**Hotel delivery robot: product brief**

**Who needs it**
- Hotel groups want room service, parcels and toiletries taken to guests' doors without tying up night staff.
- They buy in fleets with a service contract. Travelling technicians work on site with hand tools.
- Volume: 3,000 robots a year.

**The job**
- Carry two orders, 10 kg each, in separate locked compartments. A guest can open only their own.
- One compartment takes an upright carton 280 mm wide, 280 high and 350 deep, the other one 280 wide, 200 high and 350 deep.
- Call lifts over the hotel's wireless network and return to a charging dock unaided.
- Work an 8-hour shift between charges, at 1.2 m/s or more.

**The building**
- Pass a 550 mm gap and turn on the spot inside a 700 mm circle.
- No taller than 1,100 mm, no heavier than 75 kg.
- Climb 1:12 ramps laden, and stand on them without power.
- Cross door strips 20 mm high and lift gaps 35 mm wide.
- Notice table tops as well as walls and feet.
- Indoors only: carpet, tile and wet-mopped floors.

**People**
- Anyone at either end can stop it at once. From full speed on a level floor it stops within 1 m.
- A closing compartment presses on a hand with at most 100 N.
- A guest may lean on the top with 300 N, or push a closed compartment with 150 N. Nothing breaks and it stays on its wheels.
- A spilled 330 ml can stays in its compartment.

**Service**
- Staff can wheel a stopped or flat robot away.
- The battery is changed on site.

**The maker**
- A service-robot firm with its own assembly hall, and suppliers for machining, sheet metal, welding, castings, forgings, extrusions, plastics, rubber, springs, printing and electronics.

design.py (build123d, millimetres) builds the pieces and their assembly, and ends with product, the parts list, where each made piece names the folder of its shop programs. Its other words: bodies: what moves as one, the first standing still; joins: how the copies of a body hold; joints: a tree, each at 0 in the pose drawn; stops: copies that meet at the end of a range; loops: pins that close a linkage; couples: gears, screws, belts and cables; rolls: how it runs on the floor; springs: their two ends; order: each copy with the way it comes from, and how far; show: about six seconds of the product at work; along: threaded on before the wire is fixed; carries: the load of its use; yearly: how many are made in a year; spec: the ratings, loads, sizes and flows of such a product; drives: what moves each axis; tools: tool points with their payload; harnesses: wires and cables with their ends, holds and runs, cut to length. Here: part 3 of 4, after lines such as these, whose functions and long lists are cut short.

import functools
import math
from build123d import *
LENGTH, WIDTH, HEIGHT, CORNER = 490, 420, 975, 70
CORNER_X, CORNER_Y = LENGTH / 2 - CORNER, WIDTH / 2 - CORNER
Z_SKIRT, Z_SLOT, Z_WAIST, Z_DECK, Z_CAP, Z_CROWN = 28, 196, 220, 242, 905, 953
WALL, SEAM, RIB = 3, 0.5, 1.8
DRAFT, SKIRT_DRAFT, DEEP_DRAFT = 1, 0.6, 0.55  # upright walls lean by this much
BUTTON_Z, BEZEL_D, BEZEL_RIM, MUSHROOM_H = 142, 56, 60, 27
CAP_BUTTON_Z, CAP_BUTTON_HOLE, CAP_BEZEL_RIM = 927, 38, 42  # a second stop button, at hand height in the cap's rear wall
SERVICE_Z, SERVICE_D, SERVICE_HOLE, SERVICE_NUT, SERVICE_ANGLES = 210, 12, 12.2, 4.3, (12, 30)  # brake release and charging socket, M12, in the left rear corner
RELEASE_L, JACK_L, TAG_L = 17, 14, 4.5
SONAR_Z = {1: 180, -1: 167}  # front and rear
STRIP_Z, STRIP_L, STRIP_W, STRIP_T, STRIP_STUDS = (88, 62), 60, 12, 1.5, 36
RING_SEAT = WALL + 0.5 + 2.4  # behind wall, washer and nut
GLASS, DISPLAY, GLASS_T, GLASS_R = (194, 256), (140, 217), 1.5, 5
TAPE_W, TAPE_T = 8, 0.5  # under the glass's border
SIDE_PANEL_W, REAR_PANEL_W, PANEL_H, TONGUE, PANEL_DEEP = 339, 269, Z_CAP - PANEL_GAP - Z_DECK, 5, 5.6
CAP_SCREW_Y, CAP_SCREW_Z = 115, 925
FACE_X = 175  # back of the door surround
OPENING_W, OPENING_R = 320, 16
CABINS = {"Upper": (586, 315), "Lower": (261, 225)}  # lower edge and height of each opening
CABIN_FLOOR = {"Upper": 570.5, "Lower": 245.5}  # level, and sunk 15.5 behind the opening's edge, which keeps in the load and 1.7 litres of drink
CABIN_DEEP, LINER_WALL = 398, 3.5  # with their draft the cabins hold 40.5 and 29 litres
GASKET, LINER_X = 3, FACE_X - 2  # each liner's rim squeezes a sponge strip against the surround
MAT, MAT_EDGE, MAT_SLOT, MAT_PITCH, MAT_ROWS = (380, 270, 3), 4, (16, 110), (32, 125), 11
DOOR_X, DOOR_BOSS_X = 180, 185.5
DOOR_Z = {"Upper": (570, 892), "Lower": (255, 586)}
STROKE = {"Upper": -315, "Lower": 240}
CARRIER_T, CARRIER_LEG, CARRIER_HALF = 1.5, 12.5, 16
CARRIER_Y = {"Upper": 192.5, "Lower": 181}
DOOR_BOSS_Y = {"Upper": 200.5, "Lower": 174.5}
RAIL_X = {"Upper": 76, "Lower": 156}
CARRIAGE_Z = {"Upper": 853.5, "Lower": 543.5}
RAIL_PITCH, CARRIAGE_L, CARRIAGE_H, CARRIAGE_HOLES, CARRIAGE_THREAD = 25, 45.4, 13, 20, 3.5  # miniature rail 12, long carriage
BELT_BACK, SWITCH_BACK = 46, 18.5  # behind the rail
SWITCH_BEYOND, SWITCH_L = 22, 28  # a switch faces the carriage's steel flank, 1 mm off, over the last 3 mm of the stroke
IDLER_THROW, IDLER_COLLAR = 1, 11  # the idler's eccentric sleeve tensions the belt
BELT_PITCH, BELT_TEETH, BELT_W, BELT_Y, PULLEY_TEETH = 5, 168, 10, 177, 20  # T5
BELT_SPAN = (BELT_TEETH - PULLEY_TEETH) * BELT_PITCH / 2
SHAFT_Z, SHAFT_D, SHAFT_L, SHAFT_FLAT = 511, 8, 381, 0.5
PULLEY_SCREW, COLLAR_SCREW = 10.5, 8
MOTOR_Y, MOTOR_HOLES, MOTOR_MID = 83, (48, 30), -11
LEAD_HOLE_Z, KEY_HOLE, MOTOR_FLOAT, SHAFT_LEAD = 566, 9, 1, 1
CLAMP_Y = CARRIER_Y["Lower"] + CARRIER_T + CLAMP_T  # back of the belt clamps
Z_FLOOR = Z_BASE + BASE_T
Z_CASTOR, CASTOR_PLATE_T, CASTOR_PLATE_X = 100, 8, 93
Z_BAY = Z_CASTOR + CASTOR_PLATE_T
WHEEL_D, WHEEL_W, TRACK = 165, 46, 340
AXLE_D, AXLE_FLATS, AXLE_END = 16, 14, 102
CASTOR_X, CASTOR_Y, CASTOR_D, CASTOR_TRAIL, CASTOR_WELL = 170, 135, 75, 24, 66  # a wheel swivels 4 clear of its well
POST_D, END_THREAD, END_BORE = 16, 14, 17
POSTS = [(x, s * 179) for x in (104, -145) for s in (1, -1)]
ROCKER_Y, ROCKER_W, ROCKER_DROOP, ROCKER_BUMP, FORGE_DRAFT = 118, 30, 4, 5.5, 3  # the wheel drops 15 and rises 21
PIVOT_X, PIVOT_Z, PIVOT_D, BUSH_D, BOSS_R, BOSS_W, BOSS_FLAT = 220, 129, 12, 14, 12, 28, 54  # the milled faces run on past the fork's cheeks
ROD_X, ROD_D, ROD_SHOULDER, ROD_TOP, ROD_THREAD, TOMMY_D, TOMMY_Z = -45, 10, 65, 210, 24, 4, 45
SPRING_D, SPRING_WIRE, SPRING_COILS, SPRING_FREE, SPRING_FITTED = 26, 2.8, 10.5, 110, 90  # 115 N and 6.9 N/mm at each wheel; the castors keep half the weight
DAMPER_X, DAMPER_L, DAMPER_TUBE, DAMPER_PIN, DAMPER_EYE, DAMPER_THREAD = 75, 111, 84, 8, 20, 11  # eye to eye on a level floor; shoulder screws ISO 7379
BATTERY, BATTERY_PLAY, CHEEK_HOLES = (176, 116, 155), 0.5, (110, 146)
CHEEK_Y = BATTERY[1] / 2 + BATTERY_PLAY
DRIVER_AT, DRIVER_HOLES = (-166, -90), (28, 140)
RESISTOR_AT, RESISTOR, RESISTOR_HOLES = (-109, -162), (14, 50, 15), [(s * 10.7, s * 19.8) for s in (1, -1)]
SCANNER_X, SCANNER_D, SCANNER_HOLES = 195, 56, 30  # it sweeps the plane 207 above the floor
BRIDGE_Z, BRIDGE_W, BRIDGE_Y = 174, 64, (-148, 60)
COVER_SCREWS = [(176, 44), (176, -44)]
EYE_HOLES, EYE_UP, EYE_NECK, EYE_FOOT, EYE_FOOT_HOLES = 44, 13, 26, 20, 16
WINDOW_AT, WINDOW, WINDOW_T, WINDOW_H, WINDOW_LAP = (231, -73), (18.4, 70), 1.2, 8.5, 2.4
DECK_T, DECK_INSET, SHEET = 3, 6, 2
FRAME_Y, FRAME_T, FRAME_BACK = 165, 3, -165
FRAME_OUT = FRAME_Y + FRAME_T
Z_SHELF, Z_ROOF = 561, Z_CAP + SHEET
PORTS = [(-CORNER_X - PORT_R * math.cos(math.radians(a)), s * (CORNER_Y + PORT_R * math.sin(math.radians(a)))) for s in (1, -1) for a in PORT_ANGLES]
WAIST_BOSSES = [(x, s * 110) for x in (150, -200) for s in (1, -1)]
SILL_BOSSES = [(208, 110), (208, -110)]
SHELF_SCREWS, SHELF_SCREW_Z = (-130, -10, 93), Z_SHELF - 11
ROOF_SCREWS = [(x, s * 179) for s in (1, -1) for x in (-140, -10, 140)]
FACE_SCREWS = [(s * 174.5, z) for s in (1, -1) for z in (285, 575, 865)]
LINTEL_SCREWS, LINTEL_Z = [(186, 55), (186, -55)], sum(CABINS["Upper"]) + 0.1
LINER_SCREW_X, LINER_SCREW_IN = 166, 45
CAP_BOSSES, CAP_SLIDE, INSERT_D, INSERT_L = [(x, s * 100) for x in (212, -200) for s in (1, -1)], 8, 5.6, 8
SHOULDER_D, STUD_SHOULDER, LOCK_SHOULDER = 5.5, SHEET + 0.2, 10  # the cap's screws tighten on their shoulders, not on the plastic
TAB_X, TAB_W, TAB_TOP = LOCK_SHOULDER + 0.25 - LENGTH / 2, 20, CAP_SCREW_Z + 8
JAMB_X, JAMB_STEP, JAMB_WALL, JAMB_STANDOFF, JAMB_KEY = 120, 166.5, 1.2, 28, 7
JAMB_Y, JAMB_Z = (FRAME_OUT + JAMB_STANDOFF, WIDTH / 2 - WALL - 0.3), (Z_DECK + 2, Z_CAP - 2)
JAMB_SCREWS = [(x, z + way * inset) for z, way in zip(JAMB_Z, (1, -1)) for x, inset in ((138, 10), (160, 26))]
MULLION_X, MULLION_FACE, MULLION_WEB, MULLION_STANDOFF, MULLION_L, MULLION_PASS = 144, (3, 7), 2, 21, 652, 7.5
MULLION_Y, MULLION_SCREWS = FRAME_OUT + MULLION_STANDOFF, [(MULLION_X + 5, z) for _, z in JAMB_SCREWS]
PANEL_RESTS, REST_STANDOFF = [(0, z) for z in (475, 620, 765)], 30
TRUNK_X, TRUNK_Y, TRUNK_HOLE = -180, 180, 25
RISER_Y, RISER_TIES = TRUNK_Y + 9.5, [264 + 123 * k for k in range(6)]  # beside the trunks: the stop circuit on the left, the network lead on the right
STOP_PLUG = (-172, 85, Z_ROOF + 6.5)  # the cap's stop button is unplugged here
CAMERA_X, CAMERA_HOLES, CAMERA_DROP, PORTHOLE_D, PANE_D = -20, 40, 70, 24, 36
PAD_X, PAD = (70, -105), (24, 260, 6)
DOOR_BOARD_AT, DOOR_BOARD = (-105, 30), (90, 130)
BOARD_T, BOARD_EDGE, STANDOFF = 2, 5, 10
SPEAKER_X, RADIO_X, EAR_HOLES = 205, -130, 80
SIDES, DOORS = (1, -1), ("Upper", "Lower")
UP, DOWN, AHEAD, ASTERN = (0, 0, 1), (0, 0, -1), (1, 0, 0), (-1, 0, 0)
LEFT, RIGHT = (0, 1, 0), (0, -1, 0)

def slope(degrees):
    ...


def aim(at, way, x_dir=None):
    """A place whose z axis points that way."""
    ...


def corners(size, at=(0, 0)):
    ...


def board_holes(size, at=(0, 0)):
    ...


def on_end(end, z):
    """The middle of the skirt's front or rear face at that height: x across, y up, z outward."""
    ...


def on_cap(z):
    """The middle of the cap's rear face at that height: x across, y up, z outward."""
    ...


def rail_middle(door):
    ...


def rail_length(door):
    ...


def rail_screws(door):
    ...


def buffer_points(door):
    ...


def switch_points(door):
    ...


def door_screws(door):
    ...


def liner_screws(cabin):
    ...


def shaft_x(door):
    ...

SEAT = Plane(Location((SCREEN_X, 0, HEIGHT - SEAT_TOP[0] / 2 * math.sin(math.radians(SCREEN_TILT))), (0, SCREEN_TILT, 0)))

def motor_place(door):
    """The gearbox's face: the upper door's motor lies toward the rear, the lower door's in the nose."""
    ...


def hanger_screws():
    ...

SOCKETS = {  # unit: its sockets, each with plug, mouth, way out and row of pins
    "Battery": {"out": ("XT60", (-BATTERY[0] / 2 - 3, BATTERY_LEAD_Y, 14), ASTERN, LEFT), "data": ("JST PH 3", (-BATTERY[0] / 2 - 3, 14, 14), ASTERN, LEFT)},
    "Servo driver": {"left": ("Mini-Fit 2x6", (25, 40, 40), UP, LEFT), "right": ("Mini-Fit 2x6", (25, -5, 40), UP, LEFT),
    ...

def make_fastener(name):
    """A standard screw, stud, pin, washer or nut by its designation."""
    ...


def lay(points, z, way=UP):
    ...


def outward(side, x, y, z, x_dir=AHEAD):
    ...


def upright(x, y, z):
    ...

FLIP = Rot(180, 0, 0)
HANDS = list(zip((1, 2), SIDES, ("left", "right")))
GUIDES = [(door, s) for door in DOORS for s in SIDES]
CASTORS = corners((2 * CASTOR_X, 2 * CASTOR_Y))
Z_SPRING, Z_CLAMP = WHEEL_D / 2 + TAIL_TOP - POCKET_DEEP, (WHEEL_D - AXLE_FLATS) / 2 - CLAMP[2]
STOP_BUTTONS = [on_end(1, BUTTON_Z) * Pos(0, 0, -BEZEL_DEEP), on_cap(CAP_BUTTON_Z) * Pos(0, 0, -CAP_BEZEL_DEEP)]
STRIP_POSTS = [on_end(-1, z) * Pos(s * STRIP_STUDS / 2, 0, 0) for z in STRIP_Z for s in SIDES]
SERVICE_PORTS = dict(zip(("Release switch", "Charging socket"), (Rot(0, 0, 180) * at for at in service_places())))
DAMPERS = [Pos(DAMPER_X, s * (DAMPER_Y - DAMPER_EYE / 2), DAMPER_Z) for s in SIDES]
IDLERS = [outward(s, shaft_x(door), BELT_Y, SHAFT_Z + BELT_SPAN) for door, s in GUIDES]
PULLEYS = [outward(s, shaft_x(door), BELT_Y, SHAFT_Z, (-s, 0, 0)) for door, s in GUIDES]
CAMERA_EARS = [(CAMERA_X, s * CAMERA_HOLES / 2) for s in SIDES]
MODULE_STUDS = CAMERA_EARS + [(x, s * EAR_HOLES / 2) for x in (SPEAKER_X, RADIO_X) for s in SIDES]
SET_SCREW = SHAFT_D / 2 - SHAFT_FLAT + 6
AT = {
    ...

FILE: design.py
    "Sonar": [on_end(1, SONAR_Z[1]), on_end(-1, SONAR_Z[-1])],
    "Button bezel": [on_end(1, BUTTON_Z)],
    "Cap bezel": [on_cap(CAP_BUTTON_Z)],
    "Stop button body": STOP_BUTTONS,
    "Stop button head": STOP_BUTTONS,
    "Stop button nut": [at * Pos(0, 0, -6) for at in STOP_BUTTONS],
    "Stop button contacts": STOP_BUTTONS,
    "Charging strip": [on_end(-1, z) for z in STRIP_Z],
    "Charging stud": [at * Pos(0, 0, STRIP_T) * FLIP for at in STRIP_POSTS],
    "Charging washer": [at * Pos(0, 0, -WALL) * FLIP for at in STRIP_POSTS],
    "Charging nut": [at * Pos(0, 0, -WALL - 0.5) * FLIP for at in STRIP_POSTS],
    "Terminal washer": [at * Pos(0, 0, -RING_SEAT) * FLIP for at in STRIP_POSTS[1:3]],  # each ring lug lies between two nuts, clear of the plastic
    "Terminal nut": [at * Pos(0, 0, -RING_SEAT - 0.5) * FLIP for at in STRIP_POSTS[1:3]],
    "Base cover": [Pos(0, 0, Z_SLOT)],
    "Camera window": [Pos(*WINDOW_AT, Z_SLOT)],
    "Cover screw": lay(COVER_SCREWS, BRIDGE_Z + SHEET + 2.5),
    "Waist": [Pos(0, 0, Z_WAIST)],
    "Sill": [Pos(0, 0, Z_DECK)],
    "Waist screw": lay(SILL_BOSSES, Z_WAIST, DOWN),
    "Deck screw": lay(WAIST_BOSSES, Z_DECK),
    "Deck": [Pos(0, 0, Z_DECK - DECK_T)],
    "Corner post": [Location((-CORNER_X, s * CORNER_Y, Z_DECK), (0, 0, 135 - s * 45)) for s in SIDES],
    "Corner screw": lay(PORTS, Z_DECK - DECK_T, DOWN) + lay(PORTS, Z_ROOF),
    "Left frame": [upright(0, FRAME_Y, 0)],
    "Right frame": [upright(0, -FRAME_Y, 0)],
    "Shelf": [Pos(0, 0, Z_SHELF)],
    "Shelf screw": [outward(s, x, FRAME_OUT, SHELF_SCREW_Z) for s in SIDES for x in SHELF_SCREWS],
    "Shelf nut": [aim((x, s * (FRAME_Y - SHEET), SHELF_SCREW_Z), (0, -s, 0)) for s in SIDES for x in SHELF_SCREWS],
    "Standoff nut": lay(board_holes(DOOR_BOARD, DOOR_BOARD_AT) + CAMERA_EARS, Z_SHELF + SHEET),
    "Top nut": lay(ROOF_SCREWS, Z_CAP - FRAME_T, DOWN),
    "Hanger nut": lay(hanger_screws(), Z_SHELF - SHEET, DOWN),
    "Idler nut": [aim((shaft_x(door) + IDLER_THROW, s * FRAME_Y, SHAFT_Z + BELT_SPAN), (0, -s, 0)) for door, s in GUIDES],
    "Top plate": [Pos(0, 0, Z_CAP)],
    "Top screw": lay(ROOF_SCREWS, Z_ROOF),
    "Motor hanger": [motor_place(door) for door in DOORS],
    "Door motor": [motor_place(door) for door in DOORS],
    "Door motor quill": [motor_place(door) for door in DOORS],
    "Motor screw": [motor_place(door) * Pos(x, y, SHEET) for door in DOORS for x, y in corners(MOTOR_HOLES, (MOTOR_MID, 0))] + lay(hanger_screws(), Z_SHELF + SHEET),
    "Cross shaft": [aim((shaft_x(door), 0, SHAFT_Z), DOWN, way) for door, way in zip(DOORS, (RIGHT, LEFT))],
    "Bearing outer ring": [outward(s, shaft_x(door), FRAME_OUT, SHAFT_Z) for door, s in GUIDES],
    "Bearing inner ring": [outward(s, shaft_x(door), FRAME_OUT - 3.9, SHAFT_Z) for door, s in GUIDES],
    "Shim": [outward(s, shaft_x(door), FRAME_OUT + 1.1, SHAFT_Z) for door, s in GUIDES],
    "Pulley": PULLEYS,
    "Set screw": [at * aim((0, -SET_SCREW, PULLEY_SCREW), RIGHT) for at in PULLEYS] + [motor_place(door) * aim((0, -SET_SCREW, COLLAR_SCREW), RIGHT) for door in DOORS],
    "Idler": IDLERS,
    "Idler sleeve": IDLERS,
    "Idler screw": [at * Pos(IDLER_THROW, 0, IDLER_COLLAR) for at in IDLERS],
    "Belt": [upright(shaft_x(door), s * BELT_Y, SHAFT_Z) for door, s in GUIDES],
    **{f"{door} rail": [outward(s, RAIL_X[door], FRAME_OUT, rail_middle(door), UP) for s in SIDES] for door in DOORS},
    **{f"{door} carriage": [outward(s, RAIL_X[door], FRAME_OUT, CARRIAGE_Z[door], UP) for s in SIDES] for door in DOORS},
    "Rail screw": [outward(s, x, FRAME_OUT + 3.5, z) for s in SIDES for door in DOORS for x, z in rail_screws(door)],
    "Mullion standoff": [outward(s, x, FRAME_OUT, z) for s in SIDES for x, z in MULLION_SCREWS],
    "Mullion": [aim((0, 0, sum(JAMB_Z) / 2), (0, 0, s), AHEAD) for s in SIDES],
    "Mullion screw": [outward(s, x, MULLION_Y + MULLION_WEB, z) for s in SIDES for x, z in MULLION_SCREWS],
    "Post standoff": [outward(s, x, FRAME_OUT, z) for s in SIDES for x, z in JAMB_SCREWS],
    "Door post": [aim((0, 0, sum(JAMB_Z) / 2), (0, 0, s), AHEAD) for s in SIDES],
    "Door post screw": [outward(s, x, JAMB_Y[0] + JAMB_WALL, z) for s in SIDES for x, z in JAMB_SCREWS],
    "Rest standoff": [outward(s, x, FRAME_OUT, z) for s in SIDES for x, z in PANEL_RESTS],
    "Panel rest": [outward(s, x, FRAME_OUT + REST_STANDOFF, z) for s in SIDES for x, z in PANEL_RESTS],  # squeezed by 1 mm, so the panel can't rattle
    "Rest screw": [outward(s, x, FRAME_OUT + REST_STANDOFF + 3, z) for s in SIDES for x, z in PANEL_RESTS],
    "Buffer": [outward(s, x, FRAME_OUT, z) for s in SIDES for door in DOORS for x, z in buffer_points(door)],
    "Buffer screw": [outward(s, x, FRAME_OUT + 3, z) for s in SIDES for door in DOORS for x, z in buffer_points(door)],
    "End switch": [outward(1, x, FRAME_OUT, z, way) for door in DOORS for (x, z), way in zip(switch_points(door), (UP, DOWN))],
    "Switch screw": [outward(1, x, FRAME_OUT + 1, z) for door in DOORS for x, z in switch_points(door)],
    "Lead grommet": [outward(1, RAIL_X[door] - SWITCH_BACK, FRAME_Y, LEAD_HOLE_Z) for door in DOORS],
    **{f"{door} belt clamp": [outward(s, RAIL_X[door], CLAMP_Y, CARRIAGE_Z[door]) for s in SIDES] for door in DOORS},
    **{f"{door} {hand} carrier": [upright(RAIL_X[door], s * CARRIER_Y[door], CARRIAGE_Z[door])] for door in DOORS for s, hand in zip(SIDES, ("left", "right"))},
    **{f"{door} carrier screw": [outward(s, x, max(CLAMP_Y, CARRIER_Y[door] + CARRIER_T), z) for s in SIDES
                                 for x, z in corners((CARRIAGE_HOLES, CARRIAGE_HOLES), (RAIL_X[door], CARRIAGE_Z[door]))] for door in DOORS},
    **{f"{door} door": [Location()] for door in DOORS},
    "Upper door lip": [Pos(0, 0, DOOR_Z["Upper"][0]), Pos(0, 0, DOOR_Z["Upper"][1]) * FLIP],
    "Lower door lip": [Pos(0, 0, DOOR_Z["Lower"][0])],
    "Door screw": [aim((DOOR_BOSS_X - CARRIER_T, s * DOOR_BOSS_Y[door], z), ASTERN) for door, s in GUIDES for z in door_screws(door)],
    **{f"{cabin} {name}": [Pos(LINER_X, 0, CABIN_FLOOR[cabin])] for cabin in DOORS for name in ("liner", "gasket")},
    "Liner screw": [aim((LINER_SCREW_X, s * (OPENING_W / 2 - 0.2), z), (0, -s, 0)) for s in SIDES for cabin in DOORS for z in liner_screws(cabin)],
    "Cabin mat": [Pos(LINER_X - MAT_EDGE - MAT[0] / 2, 0, CABIN_FLOOR[cabin]) for cabin in DOORS],
    "Liner pad": [Pos(x, 0, Z_SHELF + SHEET) for x in PAD_X],
    "Porthole": [Location((CAMERA_X, 0, sum(CABINS[cabin]) + LINER_WALL - (LINER_X - CAMERA_X) * slope(2 * DRAFT)), (0, -2 * DRAFT, 0)) for cabin in DOORS],
    "Cabin camera": [Pos(CAMERA_X, 0, Z_ROOF), Location((CAMERA_X, 0, Z_SHELF - CAMERA_DROP - 2))],
    "Camera standoff": lay(CAMERA_EARS, Z_SHELF, DOWN),
    "Speaker": [Pos(SPEAKER_X, 0, Z_ROOF)],
    "Radio": [Pos(RADIO_X, 0, Z_ROOF)],
    "Camera screw": lay(CAMERA_EARS, Z_SHELF - CAMERA_DROP - 2, DOWN),
    "Module stud": lay(MODULE_STUDS, Z_CAP),
    "Module nut": lay(MODULE_STUDS, Z_ROOF + 2),
    "Deck grommet": [Pos(TRUNK_X, s * TRUNK_Y, Z_DECK - DECK_T) for s in SIDES],
    "Top grommet": [Pos(TRUNK_X, s * TRUNK_Y, Z_CAP) for s in SIDES],
    "Surround": [Location()],
    "Surround screw": [aim((FACE_X + WALL, y, z), AHEAD) for y, z in FACE_SCREWS],
    "Lintel screw": lay(LINTEL_SCREWS, LINTEL_Z, DOWN),
    "Lintel nut": lay(LINTEL_SCREWS, Z_ROOF),
    "Side panel": [outward(s, 0, WIDTH / 2, Z_DECK, (-s, 0, 0)) for s in SIDES],
    "Rear panel": [aim((-LENGTH / 2, 0, Z_CAP - SEAM - PANEL_H), ASTERN, RIGHT)],
    "Cap": [Pos(0, 0, Z_CAP)],
    "Screen tape": [SEAT.offset(-GLASS_T - TAPE_T).location],
    "Touch glass": [SEAT.location],
    "Display": [SEAT.location],
    "Cap insert": lay(CAP_BOSSES, Z_ROOF),
    "Cap stud": lay(CAP_BOSSES, Z_ROOF, DOWN),
    "Cap nut": [aim((TAB_X + SHEET, s * CAP_SCREW_Y, CAP_SCREW_Z), AHEAD) for s in SIDES],
    "Cap screw": [aim((TAB_X, s * CAP_SCREW_Y, CAP_SCREW_Z), ASTERN) for s in SIDES],
}

FASTENERS = {  # machine screws, set screws and studs have a dry locking patch, which leaves ABS unharmed
    "Base screw": "ISO7380 M6x16", "Spacer screw": "ISO7380 M6x16", "Post screw": "ISO7380 M6x16", "Castor screw": "ISO7380 M8x10",
    "Axle bolt": "ISO4762 M6x25", "Pivot dowel": "ISO2338 5x12", "Pivot screw": "ISO7380 M6x10", "Spring nut": "ISO7040 M10",
    "Battery screw": "ISO7380 M4x6", "Bay screw": "ISO7380 M4x8", "Board screw": "ISO7380 M3x6", "Computer screw": "ISO7380 M3x6",
    "Fan screw": "ISO7380 M3x16", "Scanner screw": "ISO7380 M3x6", "Depth camera screw": "ISO7380 M3x6", "Skirt screw": "ISO7380 M4x8",
    "Seam screw": "ISO7380 M4x8", "Charging stud": "STUD M3x12", "Charging nut": "ISO4032 M3", "Cover screw": "ISO7380 M4x8",
    "Waist screw": "TAPPING 4.2x13", "Corner screw": "ISO7380 M5x16", "Shelf screw": "ISO7380 M4x8", "Top screw": "ISO7380 M5x8",
    "Motor screw": "ISO7380 M4x6", "Set screw": "ISO4026 M4x6", "Idler screw": "ISO7380 M5x25", "Rail screw": "ISO4762 M3x8",
    "Buffer screw": "ISO4762 M3x6", "Switch screw": "ISO7380 M3x4", "Upper carrier screw": "ISO7380 M3x16", "Lower carrier screw": "ISO7380 M3x8",
    "Door screw": "TAPPING 2.9x9.5", "Liner screw": "ISO7380 M3x8", "Module stud": "STUD M3x8", "Camera screw": "ISO7380 M3x6", "Surround screw": "ISO7380 M3x6",
    "Cap nut": "CLINCH M4", "Hatch screw": "ISO7380 M4x8", "Bracket screw": "TAPPING 2.9x9.5",
    "Charging washer": "ISO7089 M3", "Terminal washer": "DIN137 M3", "Terminal nut": "ISO4032 M3", "Door post screw": "ISO7380 M3x6", "Rest screw": "ISO4762 M3x8",
    "Cover nut": "CLINCH M4", "Bracket nut": "CLINCH M3", "Shelf nut": "CLINCH M4", "Standoff nut": "CLINCH M3", "Top nut": "CLINCH M5",
    "Hanger nut": "CLINCH M4", "Idler nut": "CLINCH M5", "Module nut": "ISO4032 M3", "Foot screw": "ISO7380 M6x16", "Resistor screw": "ISO7380 M3x8",
    "Mullion screw": "ISO7380 M3x6", "Lintel screw": "ISO10642 M3x8", "Lintel nut": "CLINCH M3",
}


def copies(name, piece=None):
    piece = piece or make_fastener(FASTENERS[name])
    return [at * piece for at in AT[name]]


def named(name, *numbers):
    """The names of these copies, or of all."""
    return [f"{name}-{k}" for k in numbers or range(1, len(AT[name]) + 1)]


def lot(name, k, lots=2):
    """The k-th of so many equal lots of a piece's copies."""
    size = len(AT[name]) // lots
    return named(name)[(k - 1) * size:k * size]


# ---- Wiring
# Rails: battery 25.6 V. AUX (fuse 5 A, main relay) feeds the 12 V and 5 V converters and the column. DRIVE (fuse 25 A, 30 A relay, precharged
# and read back) feeds the servo driver, 14 A rated and 28 A for seconds, and, as DOORS (3 A), the two bridge drivers. The two computers terminate the CAN bus.
# STOP (2 A) runs through both stop buttons in series, as does their second channel to the controller. It holds both wheel brakes off and enables the servo driver; without it the brakes close, the driver
# stops the wheels, a moving door backs off, and DRIVE drops 0.9 s later. A diode leads braking current back to the pack; when the pack refuses it,
# the driver's chopper burns up to 420 W in the brake resistor and holds the rail to 30.5 V.
# RESCUE (3 A) comes straight from the pack to the release key, which frees both brakes and drops DRIVE, whether the robot is stopped, off or run down.
# With a dead pack, a hand charger or the portable battery in the charging socket feeds it, each limited to 2 A.
# Power board, 12 V 3 A and 5 V 0.1 A: computer, lights, sonars, bumper and stop buttons by the front and rear looms and the cap stop lead; strips, main switch and the
# pack's gauge by their leads. Servo driver: hub motors, brakes, Hall sensors and encoders by the wheel leads.
# Computer, 5 V and 12 V: scanner, both depth cameras and fan by their leads.
# Door board, 12 V 2 A and 3.3 V: door motors and encoders by their leads, end switches by their loom, the screen by the head loom.
# Screen computer, 5 V: both cabin cameras, radio and speaker by their leads. The network lead joins it to the navigation computer;
# its second Ethernet socket, under the cap, is the service port of both.

MOUNTS = {  # tie mount: what it sticks on, its foot, its normal, the way of the bundle
    **{f"{hand} cheek {j}": (f"Battery cheek-{k}", (x, s * (CHEEK_Y + SHEET), 152), (0, s, 0), ASTERN)
       for k, s, hand in HANDS for j, x in ((1, -15), (2, -72))},
    **{f"lip {j}": ("Battery cheek-1", (x, 49, Z_FLOOR + BATTERY[2] + SHEET), UP, AHEAD) for j, x in ((1, -65), (2, 65))},
    "bridge top": ("Sensor bridge-1", (205, 50, BRIDGE_Z + SHEET), UP, AHEAD),
    "bridge under": ("Sensor bridge-1", (185, -70, BRIDGE_Z), DOWN, (1, -1, 0)),
    "bridge wing": ("Sensor bridge-1", (176, -132, BRIDGE_Z + SHEET), UP, AHEAD),
    "bay": ("Front castor plate-1", (186, 22, Z_BAY), UP, (2, -1, 0)),
    **{f"tray {j}": ("Waist-1", (x, y, Z_WAIST + WALL), UP, way) for j, x, y, way in ((1, 178, 122, (-1, -2, 0)), (2, 166, 40, RIGHT), (3, 152, -40, (-1, -1, 0)))},
    "bridge side": ("Sensor bridge-1", (180, BRIDGE_Y[1], 156), LEFT, AHEAD),
    "driver side": ("Servo driver-1", (-128, DRIVER_AT[1] + 64, 124), LEFT, DOWN),
    "crossing": ("Rear castor plate-1", (-102, 10, Z_BAY), UP, RIGHT),
    **{f"tail {j}": ("Rear castor plate-1", (-229, y, Z_BAY), UP, RIGHT) for j, y in ((1, 60), (2, -56))},
    **{f"trunk {j}": ("Left frame-1", (FRAME_BACK, TRUNK_Y, z), ASTERN, UP) for j, z in ((1, 264), (2, 376), (3, 488))},
    **{f"head {j}": ("Right frame-1", (FRAME_BACK, -TRUNK_Y, z), ASTERN, UP) for j, z in ((1, 596), (2, 733), (3, 870))},
    "roof 1": ("Top plate-1", (-130, -145, Z_ROOF), UP, (1, 1, 0)),
    "roof 2": ("Top plate-1", (-90, -105, Z_ROOF), UP, (1, 1, 0)),
    **{f"net {j}": ("Battery cheek-2", (x, -CHEEK_Y - SHEET, 180), RIGHT, ASTERN) for j, x in ((1, 25), (2, -68))},
    "driver top": ("Servo driver-1", (-180, -128, Z_BAY + 31), UP, (-1, -2, 0)),
    **{f"net {j}": ("Right frame-1", (FRAME_BACK, -RISER_Y, z), ASTERN, UP) for j, z in enumerate(RISER_TIES, 3)},
    "net 9": ("Top plate-1", (-115, -168, Z_ROOF), UP, (2, 1, 0)),
    **{f"shelf {j}": ("Shelf-1", (x, y, Z_SHELF), DOWN, way) for j, (x, y, way) in enumerate((
        (140, 30, ASTERN), (10, 46, ASTERN), (120, 120, (-1, -1, 0)), (40, 122, (-1, -1, 0)), (0, 110, ASTERN), (-40, 108, ASTERN),
        (-150, 122, RIGHT), (-150, -95, RIGHT)), 1)},
    **{f"riser {j}": ("Left frame-1", (FRAME_BACK, RISER_Y, z), ASTERN, UP) for j, z in enumerate(RISER_TIES, 1)},
    "riser 7": ("Top plate-1", (STOP_PLUG[0], STOP_PLUG[1] + 40, Z_ROOF), UP, RIGHT),
}
AT["Tie mount"] = [aim(foot, normal, along) for _, foot, normal, along in MOUNTS.values()]
COLOURS = {"GND": "black", "+12V": "yellow", "LIGHTS": "yellow", "SENSORS": "brown", "+5V": "orange", "+3V3": "orange", "CANH": "white", "CANL": "blue", "USB_N": "white", "USB_P": "green",
           "STOP": "brown", "SAFE_LINK": "violet", "SENSE_LINK": "grey",
           **dict.fromkeys(("BAT", "DRIVE", "DOORS", "DOCK", "AUX", "SAFE", "VBUS", "RESCUE", "JACK"), "red")}
SIGNAL_COLOURS = ("blue", "brown", "violet", "grey", "green", "white")
CAN, USB = ("2x0.14 twisted pair", 2.4, "CANH CANL"), ("4x0.08 screened data cable", 2.8, "VBUS USB_N USB_P GND")
HARNESSES = []


def ties(bundle, *names, **more):
    """Cable ties round a bundle of this diameter and these mounts."""
    return {name: {"tie": f"Tie mount-{k}", "at": list(Vector(foot) + Vector(normal) * (4.1 + bundle / 2)), "along": list(Vector(along).normalized()), **more}
            for k, (name, (_, foot, normal, along)) in enumerate(MOUNTS.items(), 1) if name in names}


def wire_end(piece, k, by, at, out, row=LEFT, **more):
    """A wire end on a copy, given in its piece's coordinates."""
    place = Plane(AT[piece][k - 1])
    at, out, row = (place.from_local_coords(v) for v in (at, out, row))
    return {"on": f"{piece}-{k}", "by": by, "at": list(at), "out": list(out - place.origin), "row": list(row - place.origin), **more}


def plug(piece, key="out", k=1, **more):
    return wire_end(piece, k, *SOCKETS[piece][key], **more)


def on_board(name, ref, **more):
    return {"board": f"{name} board-1", "ref": ref, **more}


def stop_plug(out, mates, **more):
    """One half of the latched inline pair under the cap."""
    return {"on": "Top plate-1", "by": "Micro-Fit 2x2", "at": list(STOP_PLUG), "out": list(out), "row": list(AHEAD), "mates": mates, "after": "@head", **more}


def cores(nets, pin_a, pin_b):
    return [(net, str(pin_a + k), str(pin_b + k), COLOURS.get(net, SIGNAL_COLOURS[k % 6])) for k, net in enumerate(nets.split())]


def wires(nets, a, pin_a, b, pin_b, size, amps):
    """Wires between pins that follow each other at both ends."""
    return [[net, f"{a}.{p}", f"{b}.{q}", f"{size} {colour}", amps] for net, p, q, colour in cores(nets, pin_a, pin_b)]


def cable(kind, d, nets, a, pin_a, b, pin_b, amps=0.1):
    return {"kind": kind, "d": d, "from": a, "to": b, "cores": [[*core, amps] for core in cores(nets, pin_a, pin_b)]}


def harness(name, after, ends, runs, single=(), cables=(), holds=None):
    HARNESSES.append({"name": name, "after": after, "ends": ends, "holds": holds or {}, "runs": runs, "wires": list(single), "cables": list(cables)})


def covered(cover, *via):
    return {"via": list(via), "cover": cover}


harness("Battery lead", "Bay screw-1", {"board": on_board("Power", "J1", keyed="red sleeve"), "pack": plug("Battery", keyed="red sleeve", after="Battery-1")},
        [["board", 135, [-168, 18, 184], [-140, 12, 184], "driver side", 95, [-128, -16, 72], [-121, -15, 55], "pack"]],
        wires("GND BAT", "board", 1, "pack", 1, "AWG12 silicone", 16), holds=ties(9.2, "driver side"))
harness("Battery bus", "Bay screw-1", {"board": on_board("Power", "J10"), "pack": plug("Battery", "data", after="Battery-1")},
        [covered("twisted", "board", 145, [-116, 6, 146], [-110, -11, 124], [-110, -11, 96], [-112, 8, 62], "pack")], wires("CANH CANL GND", "board", 1, "pack", 1, "AWG26", 0.1))
harness("Driver lead", "Bay screw-1", {"board": on_board("Power", "J2", keyed="male plug"), "driver": plug("Servo driver", "supply")},
        [["board", 100, [-162, -22, 184], "driver"]], wires("GND DRIVE", "board", 1, "driver", 1, "AWG12 silicone", 14))
harness("Driver bus", "Bay screw-1", {"board": on_board("Power", "J8"), "driver": plug("Servo driver", "bus")},
        [covered("twisted", "board", 85, [-142, -14, 162], "driver")],
        wires("CANH CANL GND STOP", "board", 1, "driver", 1, "AWG26", 0.1) + wires("BRAKE_LOW BRAKE", "board", 5, "driver", 5, "AWG24", 1.5))
harness("Resistor lead", "Bay screw-1",  # 14 A in pulses, for a second at most
        {"resistor": wire_end("Brake resistor", 1, "lead", (0, RESISTOR[1] / 2, RESISTOR[2] / 2), LEFT, AHEAD, pitch=4), "driver": plug("Servo driver", "resistor")},
        [["resistor", 125, [-107, -120, 130], [-112, -120, 168], [-132, -131, 176], "driver"]], wires("DRIVE CHOPPER", "resistor", 1, "driver", 1, "AWG18 silicone", 4))
for k, s, hand in HANDS:
    way = [92, [-99, 52, 138], "crossing", 145, [-103, -28, 140], [-116, -46, 186]] if s > 0 else [105, [-100, -76, 165], [-122, -92, 184]]
    harness(f"{hand.title()} wheel lead", "Bay screw-1",
            {"motor": wire_end("Hub motor stator", k, "lead", (0, 0, AXLE_END - TRACK / 2), DOWN, pitch=0.6), "driver": plug("Servo driver", hand, keyed="label")},
            [covered("sleeve", "motor", 160, [20, s * 74, 86], [42, s * 69, 118], [18, s * 67, 150], f"{hand} cheek 1", 59, f"{hand} cheek 2", *way, "driver")],
            wires("U V W", "motor", 1, "driver", 1, "AWG18 silicone", 6) + wires("+5V GND HALL_U HALL_V HALL_W ENC_A ENC_B", "motor", 4, "driver", 4, "AWG28 flex", 0.05)
            + wires("BRAKE BRAKE_LOW", "motor", 11, "driver", 11, "AWG26 flex", 0.75),
            holds=ties(6.4, f"{hand} cheek 1", f"{hand} cheek 2", *(["crossing"] if s > 0 else [])))
harness("Scanner lead", "Bay screw-1", {"computer": plug("Computer", "scanner"), "scanner": plug("Scanner")},
        [covered("twisted", "computer", 100, [130, -40, 176], [136, -8, 183], "scanner")], wires("+5V GND SCAN_TX SCAN_RX SCAN_RUN", "computer", 1, "scanner", 1, "AWG26", 0.4))
harness("Depth camera lead", "Bay screw-1", {"computer": plug("Computer", "camera", keyed="label"), "camera": plug("Depth camera")},
        [["computer", 110, [143, -88, 178], [148, -122, 181], "bridge wing", 76, [220, -130, 186], "camera"]],
        cables=[cable(*USB, "computer", 1, "camera", 1, 0.4)], holds=ties(2.8, "bridge wing"))
TRAY_TIES = ties(2.8, "tray 1", "tray 2", "tray 3")
harness("Floor camera lead", TRAY_TIES["tray 1"]["tie"], {"camera": plug("Depth camera", k=2), "computer": plug("Computer", "floor", after="@waist", keyed="label")},
        [["camera", 92, [230, 124, 229], [218, 138, 235], [194, 140, 232], "tray 1", 85, "tray 2", 85, "tray 3", 149, [120, -62, 235], [98, -72, Z_WAIST], [104, -72, 185], "computer"]],
        cables=[cable(*USB, "camera", 1, "computer", 1, 0.4)], holds=TRAY_TIES)
harness("Fan lead", "Bay screw-1", {"computer": plug("Computer", "fan"), "fan": wire_end("Fan", 1, "lead", (20, -10, 5), AHEAD)},
        [covered("twisted", "computer", 85, [146, -14, 158], [158, 2, 128], "fan")], wires("+12V GND", "computer", 1, "fan", 1, "AWG26", 0.1))
LAMPS = [plug("LED strip", k=k, keyed="label") for k in range(1, 5)]
STOP_TABS = [{str(k): list((at * Pos(x, y, -34)).position) for k, (x, y) in enumerate(corners((8.8, 10)), 1)} for at in STOP_BUTTONS]
harness("Front loom", "Bay screw-1",  # what sits on a skirt is plugged while the skirt stands 45 mm off
        {"board": on_board("Power", "J3"), "feed": on_board("Power", "J4"), "computer": plug("Computer", "supply"), "sonar": plug("Sonar", keyed="label"),
         "stop": wire_end("Stop button contacts", 1, "spade 2.8", (0, 0, -34), DOWN, pins=STOP_TABS[0]), "left": LAMPS[0], "right": LAMPS[1], "bumper": plug("Bumper strip", keyed="label"),
         "cap": stop_plug(LEFT, "Cap stop lead.loom")},
        [["board", 44, "spur", 76, "lip 1"], ["feed", 140, [-116, 88, 188], "lip 1"], covered("braid", "lip 1", 135, "lip 2", 60, "fork"),
         ["fork", 110, [118, 24, 160], [114, -8, 176], "computer"], ["fork", 130, [122, 42, 136], [128, 8, 136], "stop"],
         ["fork", 110, [146, 50, 140], [164, 34, 118], "bay", 150, [212, 10, 111], [226, 4, 104], [222, 0, 84], [196, 0, 62], "bumper"],
         ["fork", 75, [150, 66, 160], "bridge side", 115, [196, 80, 178], [204, 108, 172], "left"],
         ["fork", 110, [150, 62, 168], [178, 60, 184], "bridge top", 95, [218, 72, 184], [234, 72, 181], "sonar"],
         ["fork", 150, [150, 10, 160], [165, -40, 162], "bridge under", 105, [198, -74, 128], [212, -86, 140], "right"],
         covered("braid", "spur", 130, [-134, 100, 180], [-152, 155, 166], "post", 86, [TRUNK_X + 8, TRUNK_Y + 3, Z_WAIST], [TRUNK_X + 2, TRUNK_Y + 5, Z_DECK],
                 "riser 1", 126, "riser 2", 126, "riser 3", 126, "riser 4", 126, "riser 5", 126, "riser 6",
                 110, [TRUNK_X + 2, TRUNK_Y + 4, Z_CAP], [-176, 166, 930], "riser 7", 32, "cap")],
        wires("SAFE", "board", 1, "cap", 1, "AWG22", 1.6) + wires("SAFE_LINK", "cap", 2, "stop", 1, "AWG22", 1.6) + wires("STOP", "board", 2, "stop", 2, "AWG22", 1.6)
        + wires("STOPPED", "board", 3, "cap", 3, "AWG22", 0.1) + wires("SENSE_LINK", "cap", 4, "stop", 3, "AWG22", 0.1) + wires("GND", "board", 4, "stop", 4, "AWG22", 0.1)
        + wires("BUMPER GND", "board", 13, "bumper", 1, "AWG26", 0.01) + wires("LIGHTS FRONT_LOW", "board", 5, "left", 1, "AWG26", 0.1)
        + wires("LIGHTS FRONT_LOW", "board", 7, "right", 1, "AWG26", 0.1) + wires("+5V GND PING_F ECHO_F", "board", 9, "sonar", 1, "AWG26", 0.02)
        + wires("+12V GND", "feed", 1, "computer", 1, "AWG22", 1.4), [cable(*CAN, "feed", 3, "computer", 3)],
        {**ties(7.2, "lip 1", "lip 2"), **ties(2.4, "bridge top", "bridge under", "bridge side", "bay"), "fork": {"at": [112, 47, 172], "along": [0.6, 0, -0.8]},
         "spur": {"at": [-120, 75, 170], "along": [0.3, -0.3, 0.9]}, "post": {"tie": "Post-3", "at": [POSTS[2][0] - POST_D / 2 - 2.4, POSTS[2][1], 186], "along": list(UP)},
         **ties(4.6, *[f"riser {j}" for j in range(1, 8)], after="Module nut-1")})
harness("Cap stop lead", "Stop button contacts-2",
        {"stop": wire_end("Stop button contacts", 2, "solder", (0, 0, -34), DOWN, pins=STOP_TABS[1]), "loom": stop_plug(RIGHT, "Front loom.cap")},
        [["stop", 125, [-168, 6, 934], [-176, 40, 932], "loom"]],
        wires("SAFE SAFE_LINK", "stop", 1, "loom", 1, "AWG22", 1.6) + wires("STOPPED SENSE_LINK", "stop", 3, "loom", 3, "AWG22", 0.1))
harness("Rear loom", "Bay screw-1", {"board": on_board("Power", "J5"), "sonar": plug("Sonar", k=2), "left": LAMPS[2], "right": LAMPS[3]},
        [["board", 105, [-192, 106, 160], [-205, 100, 176], "left"], ["board", 80, [-220, 94, 148], [-229, 84, 122], "tail 1", 120, "tail 2", 105, [-222, -104, 126], [-208, -104, 152], "right"],
         ["tail 2", 110, [-229, -74, 135], [-232, -62, 170], "sonar"]],
        wires("LIGHTS REAR_LOW", "board", 1, "left", 1, "AWG26", 0.1) + wires("LIGHTS REAR_LOW", "board", 3, "right", 1, "AWG26", 0.1)
        + wires("+5V GND PING_R ECHO_R", "board", 5, "sonar", 1, "AWG26", 0.02), holds=ties(3, "tail 1", "tail 2"))
harness("Main switch lead", "@rear shell", {"board": on_board("Power", "J9"), "switch": wire_end("Main switch", 1, "spade 2.8", (0, 0, -30), DOWN, pitch=8)},
        [["board", 125, [-200, 42, 180], [-184, 20, 204], "switch"]], wires("KEY ON", "board", 1, "switch", 1, "AWG22", 0.1))
harness("Rescue lead", "Charging socket nut-1",
        {"board": on_board("Power", "J11", after="@rear shell", keyed="label"),
         **{end: wire_end(name, 1, "solder", (0, 0, -length - TAG_L), DOWN, pitch=4) for end, name, length in zip(("key", "jack"), SERVICE_PORTS, (RELEASE_L, JACK_L))}},
        [["board", 95, [-204, 116, 160], [-188, 120, 180], "fork", 32, "key"], ["fork", 42, "jack"]],
        wires("JACK GND", "board", 1, "jack", 1, "AWG22", 2) + wires("RESCUE FREE", "board", 3, "key", 1, "AWG22", 1.5),
        holds={"fork": {"at": [-194, 140, 198], "along": [-0.5, 0.6, 0.6]}})
harness("Dock lead", "Terminal nut-1",
        {"board": on_board("Power", "J6", after="@rear shell"),
         **{pole: wire_end("Charging stud", k, "ring M3", (0, 0, STRIP_T + RING_SEAT), way, UP) for pole, k, way in (("plus", 2, RIGHT), ("minus", 3, (-0.6, -0.8, 0)))}},
        [["board", 135, [-210, 56, 184], [-224, 32, 180], "fork", 37, "plus"], ["fork", 75, [-235, 0, 100], "minus"]],
        wires("DOCK", "board", 1, "plus", 1, "AWG18 silicone", 4) + wires("GND", "board", 2, "minus", 1, "AWG18 silicone", 4),
        holds={"fork": {"at": [-233, 20, 132], "along": [0, -0.3, -0.95]}})
harness("Trunk", "Cover screw-1", {"base": on_board("Power", "J7"), "doors": on_board("Door", "J1", after="Shelf screw-1", keyed="its length")},
        [covered("braid", "base", 149, [TRUNK_X, TRUNK_Y, Z_WAIST], [TRUNK_X, TRUNK_Y, Z_DECK], "trunk 1", 117, "trunk 2", 117, "trunk 3", 115, [-169, 160, 545], "shelf 7", 90, [-145, 84, 519], "doors")],
        wires("DOORS GND AUX GND", "base", 1, "doors", 1, "AWG22", 1.2), [cable(*CAN, "base", 5, "doors", 5)], ties(5.6, "trunk 1", "trunk 2", "trunk 3", "shelf 7", after="Shelf screw-1"))
harness("Upper motor lead", "Liner pad-1", {"board": on_board("Door", "J3", keyed="its length"), "motor": plug("Door motor")},
        [["board", 58, [-82, -20, 514], "motor"]], wires("U_M1 U_M2 +3V3 GND U_A U_B", "board", 1, "motor", 1, "AWG24", 0.6))
harness("Lower motor lead", "Liner pad-1", {"board": on_board("Door", "J4", keyed="its length"), "motor": plug("Door motor", k=2)},
        [["board", 100, [-50, 46, 523], "shelf 2", 140, "shelf 1", 104, [195, 20, 532], "motor"]],
        wires("L_M1 L_M2 +3V3 GND L_A L_B", "board", 1, "motor", 1, "AWG24", 0.6), holds=ties(4.2, "shelf 1", "shelf 2"))
harness("Lower camera lead", "Liner pad-1", {"board": on_board("Door", "J7"), "camera": plug("Cabin camera", k=2)},
        [["board", 66, "camera"]], cables=[cable(*USB, "board", 1, "camera", 1, 0.2)])
SWITCH_X = [RAIL_X[door] - SWITCH_BACK for door in DOORS]
THROUGH = [[[x, FRAME_OUT + 8, LEAD_HOLE_Z + e * 8], [x, FRAME_Y, LEAD_HOLE_Z + e * 1.5]] for x in SWITCH_X for e in (-1, 1)]

harness("End switch loom", "Shelf screw-4",
        {"upper": on_board("Door", "J5"), "lower": on_board("Door", "J6"),
         **{f"switch {k}": wire_end("End switch", k, "lead", (SWITCH_L, 0, 5), AHEAD) for k in range(1, 5)}},
        [["switch 1", 76, *THROUGH[0], "shelf 4", 45, "shelf 5", 42, "shelf 6", 105, [-100, 100, 523], "upper"], ["shelf 6", 80, [-70, 92, 525], "lower"],
         ["switch 2", 47, "tape 1", 100, "tape 2", 100, "tape 3", 92, *THROUGH[1], "shelf 4"],
         ["switch 3", 74, *THROUGH[2], "shelf 3", 130, [80, 106, 554], "shelf 5"], ["switch 4", 77, "tape 4", 100, "tape 5", 93, *THROUGH[3], "shelf 3"]],
        cables=[cable("3x0.08 sensor cable", 2.4, f"SENSORS GND {net}", door, pin, f"switch {k}", 1, 0.02)
                for k, (net, door, pin) in enumerate((("U_LOW", "upper", 1), ("U_HIGH", "upper", 4), ("L_LOW", "lower", 1), ("L_HIGH", "lower", 4)), 1)],
        holds={**ties(4.2, "shelf 3", "shelf 4"), **ties(5.8, "shelf 5", "shelf 6"),
               **{f"tape {k}": {"by": "tape", "on": "Left frame-1", "at": [SWITCH_X[j] - 1.5, FRAME_OUT + 1.4, z], "along": list(DOWN)}
                  for k, (j, z) in enumerate(((0, 800), (0, 700), (0, 600), (1, 700), (1, 600)), 1)}})
harness("Head loom", "Module nut-1", {"board": on_board("Door", "J2"), "screen": plug("Display", "trunk")},
        [covered("braid", "board", 130, [-146, -35, 511], "shelf 8", 125, [-171, -160, 553], "head 1", 142, "head 2", 142, "head 3", 120, [TRUNK_X, -TRUNK_Y, Z_CAP], [-162, -168, 930], "roof 1", 59, "roof 2", 135, [-62, -55, 930], "screen")],
        wires("+12V GND", "board", 1, "screen", 1, "AWG22", 1.3), [cable(*CAN, "board", 3, "screen", 3), cable(*USB, "board", 5, "screen", 5, 0.2)],
        ties(6, "head 1", "head 2", "head 3", "roof 1", "roof 2", "shelf 8"))
harness("Network lead", "Bay screw-1", {"computer": plug("Computer", "network"), "screen": plug("Display", "network")},
        [["computer", 100, [64, -72, 142], [52, -68, 172], "net 1", 95, "net 2", 149, [-112, -68, 190], [-158, -82, 176], "driver top",
          149, [TRUNK_X - 6, -168, 170], [TRUNK_X, -TRUNK_Y, Z_WAIST], [TRUNK_X + 2, -TRUNK_Y - 4, Z_DECK], "net 3", 126, "net 4", 126, "net 5", 126, "net 6", 126, "net 7", 126, "net 8",
          128, [TRUNK_X + 2, -TRUNK_Y - 5, Z_CAP], [-162, -184, 934], "net 9", 135, [-70, -125, 935], "screen"]],
        cables=[{"kind": "slim Cat6 patch cable", "d": 3.8, "from": "computer", "to": "screen"}],
        holds={**ties(3.8, "net 1", "net 2", "driver top"), **ties(3.8, *[f"net {j}" for j in range(3, 10)], after="Module nut-1")})
harness("Upper camera lead", "Module nut-1", {"camera": plug("Cabin camera"), "screen": plug("Display", "camera")},
        [["camera", 125, [-70, -12, 934], "screen"]], cables=[cable(*USB, "camera", 1, "screen", 1, 0.2)])
harness("Radio lead", "Module nut-1", {"radio": plug("Radio"), "screen": plug("Display", "radio")},
        [["radio", 145, [-60, 65, 925], "screen"]], cables=[cable(*USB, "radio", 1, "screen", 1, 0.4)])
harness("Speaker lead", "Module nut-1", {"speaker": plug("Speaker"), "screen": plug("Display", "speaker")},
        [covered("twisted", "speaker", 140, [150, -6, 916], [138, 46, 922], "screen")], wires("SOUND_P SOUND_N", "speaker", 1, "screen", 1, "AWG26", 0.5))

# ---- Pieces, bodies and the order of assembly

def thread(d, start, end, male=False, pitch=None):
    return {"male": male, "d": d, "pitch": pitch or {3: 0.5, 4: 0.7}[d], "from": list(start), "to": list(end)}


def unit(name, material, finish, grams, threads=()):
    return {"bought": name, "material": material, "finish": finish, "grams": grams, **({"threads": list(threads)} if threads else {})}


WHITE, CHAMPAGNE, BLACK = "#f1f0ec plastic", "#9a8e86 paint", "black paint"
MADE = {
    ("ABS", WHITE): ["Front skirt", "Rear skirt", "Base cover", "Grip", "Waist", "Sill", "Upper liner", "Lower liner", "Cap", "Button bezel", "Cap bezel"],
    ("ABS", CHAMPAGNE): ["Side panel", "Rear panel", "Surround", "Upper door", "Lower door"],
    ("PC", "#bfe0ff plastic"): ["Left light lens", "Right light lens"],
    ("PC", "clear"): ["Porthole", "Camera window"],
    ("aluminium 6063-T6", CHAMPAGNE): ["Corner post"],
    ("aluminium 6063-T6", "black aluminium"): ["Door post", "Mullion"],
    ("aluminium 5052-H32", "aluminium"): ["Deck"],
    ("aluminium 6061-T6", "aluminium"): ["Rocker"],
    ("structural steel S355", "zinc steel"): ["Axle clamp", "Damper foot"],
    ("structural steel S355", BLACK): ["Base plate"],
    ("mild steel S235", BLACK): ["Front castor plate", "Rear castor plate", "Left frame", "Right frame", "Seam strap"],
    ("mild steel S235", "zinc steel"): ["Pivot fork"],
    ("steel DC01", "zinc steel"): ["Shelf", "Top plate", "Battery cheek", "Battery hatch", "Sensor bridge", "Camera bracket", "Motor hanger",
                                   "Upper left carrier", "Upper right carrier", "Lower left carrier", "Lower right carrier"],
    ("free-cutting steel 11SMnPb30", "zinc steel"): ["Spacer", "Post", "Spring rod", "Spring cup"],
    ("stainless steel 303", "stainless steel"): ["Pivot pin"],
    ("hardened shaft steel", "ground steel"): ["Cross shaft"],
    ("spring steel", "blackened steel"): ["Spring"],
    ("zinc", "zinc"): ["Upper belt clamp", "Lower belt clamp"],
    ("brass C260", "nickel"): ["Charging strip"],
    ("rubber NR", "black rubber"): ["Droop stop", "Bump stop"],
    ("rubber EPDM", "grey rubber"): ["Cabin mat"],
    ("foam", "black foam"): ["Liner pad", "Battery pad", "Screen tape"],
    ("FR4", "green"): ["Power board", "Door board"],
}
HUB_MOTOR = "hub servo motor 6.5 inch, 24 V 150 W, 6 N m, 16 N m peak, Hall sensors, 1024-line encoder and spring-applied brake 5 N m"
CASTOR = "quiet robot castor, swivelling, riveted axle, 75 mm polyurethane wheel, 24 mm trail, 75 kg"
DOOR_MOTOR = "worm gear motor 24 V 60 rpm, 1 N m, 58 x 40, hollow shaft 8 mm, Hall encoder"
STOP = "emergency stop switch for a 16 mm hole, latching 30 mm mushroom, two NC contacts 30 V 3 A"
MAIN_SWITCH = "latching push switch 16 mm, 36 V 2 A"
SCREEN = "touch screen computer 10.1 inch, 12 V 10 W, two gigabit Ethernet ports, fingerprint reader under the glass"
IDLER = "toothed idler pulley T5, 20 teeth, on two ball bearings and an eccentric sleeve, bore 5"
DAMPER = "hydraulic damper 6/15 with bushed eyes, stroke 30, length 128, 220 N at 0.1 m/s both ways, relief at 600 N"
RELEASE = "key switch 12 mm, 2 positions, maintained, 1 NO, 30 V 2 A"
JACK = "DC barrel socket, panel 5.5 x 2.5, M12, 30 V 5 A"
BEARING = "flanged ball bearing F688-2Z, 8 x 16 x 5"
BOUGHT = {
    "Hub motor stator": unit(HUB_MOTOR, "steel", "steel", 2050),
    "Hub motor rotor": unit(HUB_MOTOR, "aluminium", "aluminium", 1400),
    "Tyre": unit(HUB_MOTOR, "rubber", "black rubber", 480),
    "Castor top": unit(CASTOR, "zinc steel", "zinc steel", 153),
    "Castor fork": unit(CASTOR, "zinc steel", "zinc steel", 194),
    "Castor wheel": unit(CASTOR, "rubber", "grey", 87),
    "Pivot bush": unit("flanged plastic bush 12 x 14 x 12", "acetal", "dark grey plastic", 1),
    "Pivot clip": {"bought": "DIN6799 9"},
    "Damper tube": unit(DAMPER, "steel", "black paint", 58),
    "Damper rod": unit(DAMPER, "steel", "chrome", 22),
    "Damper screw": unit("shoulder screw 8 x 20, M6, ISO 7379, 12.9", "alloy steel 12.9", "blackened steel", 15.1, [thread(6, (0, 0, -2.6), (0, 0, -DAMPER_THREAD), True, 1)]),
    "Battery": unit("LiFePO4 battery pack 25.6 V 24 Ah with pull strap, thermistor and 30 A protection board that counts charge and reports by CAN", "ABS", "blue plastic", 5600),
    "Main switch": unit(MAIN_SWITCH, "stainless steel", "blackened steel", 14, [thread(16, (0, 0, 0), (0, 0, -14), True, 1)]),
    "Main switch nut": unit(MAIN_SWITCH, "brass", "nickel", 3, [thread(16, (0, 0, 0), (0, 0, 4), pitch=1)]),
    "Servo driver": unit("two-channel hub servo driver 24 V 2 x 15 A, CAN, with quick-stop input, brake terminals and a 15 A braking chopper set to 30.5 V", "aluminium", "black aluminium", 420),
    "Brake resistor": unit("aluminium-housed wire resistor 2.2 ohm 50 W, 500 W for 1 s, with leads", "aluminium", "aluminium", 35),
    "Release switch": unit(RELEASE, "zinc alloy", "blackened steel", 11, [thread(SERVICE_D, (0, 0, 0), (0, 0, -12), True, 1)]),
    "Charging socket": unit(JACK, "PA6", "black plastic", 2.6, [thread(SERVICE_D, (0, 0, 0), (0, 0, -JACK_L), True, 1)]),
    **{f"{name} nut": unit(sold, "brass", "nickel", 2, [thread(SERVICE_D, (0, 0, 0), (0, 0, SERVICE_NUT), pitch=1)]) for name, sold in zip(SERVICE_PORTS, (RELEASE, JACK))},
    "Computer": unit("navigation computer 12 V 12 W with inertial sensor, CAN and gigabit Ethernet, in a metal case", "aluminium", "dark grey aluminium", 280),
    "Fan": unit("fan 40 x 10, 12 V 1 W", "PBT", "black plastic", 16),
    "Scanner": unit("laser scanner 12 m, 5 V 2 W", "PC", "black plastic", 150, [thread(3, (x, y, 0), (x, y, 6)) for x, y in corners((SCANNER_HOLES, SCANNER_HOLES))]),
    "Depth camera": unit("depth camera module, field 87 x 58 degrees, 5 V 2 W", "aluminium", "aluminium", 20, [thread(3, (s * EYE_HOLES / 2, 0, 0), (s * EYE_HOLES / 2, 0, 6)) for s in SIDES]),
    "Sonar": unit("ultrasonic sensor with two transducers, 5 V 0.1 W", "ABS", "black plastic", 14),
    "LED strip": unit("self-adhesive LED strip 12 V 1 W, ice blue", "silicone", "white plastic", 6),
    "Stop button body": unit(STOP, "PA6", "black plastic", 5, [thread(16, (0, 0, 0), (0, 0, -9.5), True, 1)]),
    "Stop button head": unit(STOP, "PA6", "red plastic", 6),
    "Stop button nut": unit(STOP, "PA6", "grey plastic", 1.5, [thread(16, (0, 0, 0), (0, 0, 4), pitch=1)]),
    "Stop button contacts": unit(STOP, "PA6", "grey plastic", 5),
    **{name: unit(f"hexagon standoff M3 x {n}, male and female", "brass", "nickel", n / 5, [thread(3, (0, 0, 0), (0, 0, -4), True), thread(3, (0, 0, n), (0, 0, n - 7))])
       for name, n in (("Standoff", STANDOFF), ("Camera standoff", CAMERA_DROP), ("Post standoff", JAMB_STANDOFF), ("Rest standoff", REST_STANDOFF),
                       ("Mullion standoff", MULLION_STANDOFF))},
    "Door motor": unit(DOOR_MOTOR, "zinc alloy", "zinc alloy", 400, [thread(4, (x, y, 0), (x, y, -6)) for x, y in corners(MOTOR_HOLES, (MOTOR_MID, 0))]),
    "Door motor quill": unit(DOOR_MOTOR, "steel", "steel", 36, [thread(4, (0, -4, COLLAR_SCREW), (0, -9, COLLAR_SCREW))]),
    "Bearing outer ring": unit(BEARING, "bearing steel", "steel", 3.4),
    "Bearing inner ring": unit(BEARING, "bearing steel", "steel", 1.2),
    "Pulley": unit("toothed belt pulley 20 T5 for a 10 mm belt, hub 23, bore 8", "aluminium", "aluminium", 34, [thread(4, (0, -4, PULLEY_SCREW), (0, -11.5, PULLEY_SCREW))]),
    "Shim": unit("bearing shim 8 x 10 x 0.4", "steel", "steel", 0.1),
    "Idler": unit(IDLER, "aluminium", "aluminium", 28),
    "Idler sleeve": unit(IDLER, "steel", "steel", 9),
    "Belt": {**unit("timing belt T5, 10 wide, endless, 840 long, 168 teeth", "rubber", "black rubber", 20), "flexible": True},
    **{f"{door} rail": unit(f"profile rail and carriage miniature 12, long, {rail_length(door)} long, 3.72 kN", "bearing steel", "ground steel", 0.65 * rail_length(door)) for door in DOORS},
    **{f"{door} carriage": unit(f"profile rail and carriage miniature 12, long, {rail_length(door)} long, 3.72 kN", "bearing steel", "ground steel", 54,
                                [thread(3, (x, y, CARRIAGE_H), (x, y, CARRIAGE_H - CARRIAGE_THREAD)) for x, y in corners((CARRIAGE_HOLES, CARRIAGE_HOLES))]) for door in DOORS},
    **dict.fromkeys(("Buffer", "Panel rest"), unit("screw-on rubber buffer 10 x 10", "rubber", "black rubber", 1)),
    "Bumper strip": unit("self-adhesive safety contact strip 14 x 10, 445 long, trips within 1.5 mm, with 8k2 end resistor", "rubber", WHITE, 70),
    **{f"{cabin} gasket": unit("self-adhesive closed-cell EPDM sponge strip 3 x 3, cut from the roll and butted at the top", "foam", "black foam", 2) for cabin in DOORS},
    "Deck screw": unit("countersunk tapping screw ISO 7050, 4.2 x 16", "steel", "zinc steel", 1.6, [thread(4.2, (0, 0, -2.1), (0, 0, -16), True, -1.4)]),
    **{f"{door} door lip": unit("sponge rubber strip 3 x 10, cut from the roll", "foam", "#9a8e86 plastic", 5) for door in DOORS},
    "Cap insert": unit("knurled heat-set insert M4 x 8, 6.3 across, for a 5.6 hole", "brass", "brass", 1, [thread(4, (0, 0, 0), (0, 0, INSERT_L))]),
    **{name: unit(f"shoulder screw M4 x 6, shoulder {SHOULDER_D} x {n}, head 9", "stainless steel", "blackened steel", 1.6 + n / 5, [thread(4, (0, 0, 0), (0, 0, -6), True)])
       for name, n in (("Cap stud", STUD_SHOULDER), ("Cap screw", LOCK_SHOULDER))},
    "End switch": unit("inductive proximity switch 8 x 8 x 23, range 2.5 mm, 12 V NPN, with lead and angle bracket", "PBT", "orange plastic", 5),
    "Cabin camera": unit("USB camera module with ring lamp, 5 V 1 W", "ABS", "black plastic", 18),
    "Speaker": unit("boxed speaker 4 ohm 3 W", "ABS", "black plastic", 35),
    "Radio": unit("radio module for lifts, Wi-Fi and mobile network, 5 V 2 W", "aluminium", "black plastic", 80),
    "Touch glass": unit(SCREEN, "glass", "black plastic", 85),  # one bonded unit, whose glass runs on over the display
    "Display": unit(SCREEN, "glass", "#7fb0f0 plastic", 640),
    "Tie mount": unit("self-adhesive cable tie mount 18 x 9", "PA66", "white plastic", 0.4),
    "Lead grommet": unit("push-in rubber grommet, hole 12, bore 8, 3 mm sheet", "rubber", "black rubber", 1),
    "Deck grommet": unit("push-in rubber grommet, hole 25, bore 19, 3 mm sheet", "rubber", "black rubber", 2),
    "Top grommet": unit("push-in rubber grommet, hole 25, bore 19, 2 mm sheet", "rubber", "black rubber", 2),
}

SHAFT_TURN = {door: -360 * STROKE[door] / (PULLEY_TEETH * BELT_PITCH) for door in DOORS}
BODIES, JOINTS, COUPLES, STOPS, SPRINGS, LOOPS, DRIVES = {"chassis": ["Base plate-1"]}, [], [], [], [], [], []


def joint(name, kind, on, members, at, axis, **more):
    BODIES[name] = members
    JOINTS.append({"name": name, "type": kind, "on": on, "moves": name, "at": list(at), "axis": list(axis), **more})


for k, s, hand in HANDS:
    rocker = f"{hand} rocker"
    joint(rocker, "hinge", "chassis", [f"{n}-{k}" for n in ("Rocker", "Hub motor stator", "Axle clamp")] + lot("Axle bolt", k) + lot("Pivot bush", k) + [f"Damper screw-{2 * k - 1}"],
          (PIVOT_X, s * ROCKER_Y, PIVOT_Z), LEFT, range=[-ROCKER_DROOP, ROCKER_BUMP])
    joint(f"{hand} wheel", "hinge", rocker, [f"Hub motor rotor-{k}", f"Tyre-{k}"], (0, s * TRACK / 2, WHEEL_D / 2), LEFT)
    STOPS += [{"joint": rocker, "at": at, "between": [f"Rocker-{k}", f"{n} stop-{k}"]} for at, n in ((ROCKER_BUMP, "Bump"), (-ROCKER_DROOP, "Droop"))]
    SPRINGS.append({"copy": f"Spring-{k}", "from": [rocker, [ROD_X, s * ROCKER_Y, Z_SPRING]], "to": ["chassis", [ROD_X, s * ROCKER_Y, Z_SPRING + SPRING_FITTED]]})
    eye = DAMPERS[k - 1].position
    joint(f"{hand} damper", "hinge", "chassis", [f"Damper tube-{k}"], eye, LEFT)
    joint(f"{hand} damper rod", "slide", f"{hand} damper", [f"Damper rod-{k}"], eye + (0, 0, DAMPER_TUBE), UP, range=[-13, 17])
    LOOPS.append({"between": [f"{hand} damper rod", rocker], "at": list(eye + (0, 0, DAMPER_L)), "axis": list(LEFT)})
    DRIVES.append({"joint": f"{hand} wheel", "by": [f"Hub motor stator-{k}", f"Hub motor rotor-{k}"], "rated": 6, "peak": 16, "speed": 1044, "brake": True})
for k, (x, y) in enumerate(CASTORS, 1):
    joint(f"castor swivel {k}", "hinge", "chassis", [f"Castor fork-{k}"], (x, y, Z_CASTOR), UP)
    joint(f"castor wheel {k}", "hinge", f"castor swivel {k}", [f"Castor wheel-{k}"], (x - CASTOR_TRAIL, y, CASTOR_D / 2), LEFT)
for k, door in enumerate(DOORS, 1):
    leaf, shaft = f"{door.lower()} door", f"{door.lower()} shaft"
    carried = [c for n in ("door", "door lip", "left carrier", "right carrier", "carriage", "belt clamp", "carrier screw") for c in named(f"{door} {n}")]
    joint(leaf, "slide", "chassis", carried + lot("Door screw", k), (RAIL_X[door], FRAME_OUT + CARRIAGE_H, CARRIAGE_Z[door]), UP if STROKE[door] > 0 else DOWN, range=[0, abs(STROKE[door])])
    joint(shaft, "hinge", "chassis", [f"Cross shaft-{k}", f"Door motor quill-{k}"] + lot("Pulley", k) + lot("Shim", k) + lot("Bearing inner ring", k) + named("Set screw", 2 * k - 1, 2 * k, 4 + k),
          (shaft_x(door), 0, SHAFT_Z), LEFT, range=sorted([0, SHAFT_TURN[door]]))
    for j, s, hand in HANDS:
        n, idler = 2 * k - 2 + j, f"{door.lower()} {hand} idler"
        joint(idler, "hinge", "chassis", [f"Idler-{n}"], (shaft_x(door), s * BELT_Y, SHAFT_Z + BELT_SPAN), LEFT)
        COUPLES.append({"follows": idler, "drive": shaft, "between": [f"Idler-{n}", f"Pulley-{n}"], "belt": f"Belt-{n}"})
        COUPLES.append({"follows": leaf, "drive": shaft, "ratio": -math.copysign(PULLEY_TEETH * BELT_PITCH / 360, STROKE[door]),
                        "between": [f"{door} belt clamp-{j}", f"Pulley-{n}"], "belt": f"Belt-{n}"})
    shut, opened = (2 * k - 1, 2 * k) if STROKE[door] > 0 else (2 * k, 2 * k - 1)
    STOPS += [{"joint": leaf, "at": at, "between": [f"{door} carriage-1", f"Buffer-{n}"]} for at, n in ((0, shut), (abs(STROKE[door]), opened))]
    # The peak is the driver's current limit, 63 N at the door. The brake is the self-locking worm
    DRIVES.append({"joint": shaft, "by": [f"Door motor-{k}", f"Door motor quill-{k}"], "rated": 1, "peak": 1, "speed": 360, "brake": True})
for k, (name, at) in enumerate(zip(("stop button", "cap stop button"), STOP_BUTTONS), 1):
    joint(name, "slide", "chassis", [f"Stop button head-{k}"], at.position, -Plane(at).z_dir, range=[0, 4], holds_by=[f"Stop button body-{k}", f"Stop button head-{k}"])

CLINCHED = {"Sensor bridge-1": named("Cover nut") + named("Bracket nut"), "Shelf-1": named("Shelf nut") + named("Standoff nut"), "Top plate-1": named("Module stud") + named("Cap nut") + named("Lintel nut"),
            **{f"Motor hanger-{k}": lot("Hanger nut", k) for k in (1, 2)},
            **{f"{hand.title()} frame-1": lot("Top nut", k) + named("Idler nut", k, k + 2) for k, _, hand in HANDS}}
LENSES = ["Left light lens-1", "Right light lens-1", "Right light lens-2", "Left light lens-2"]
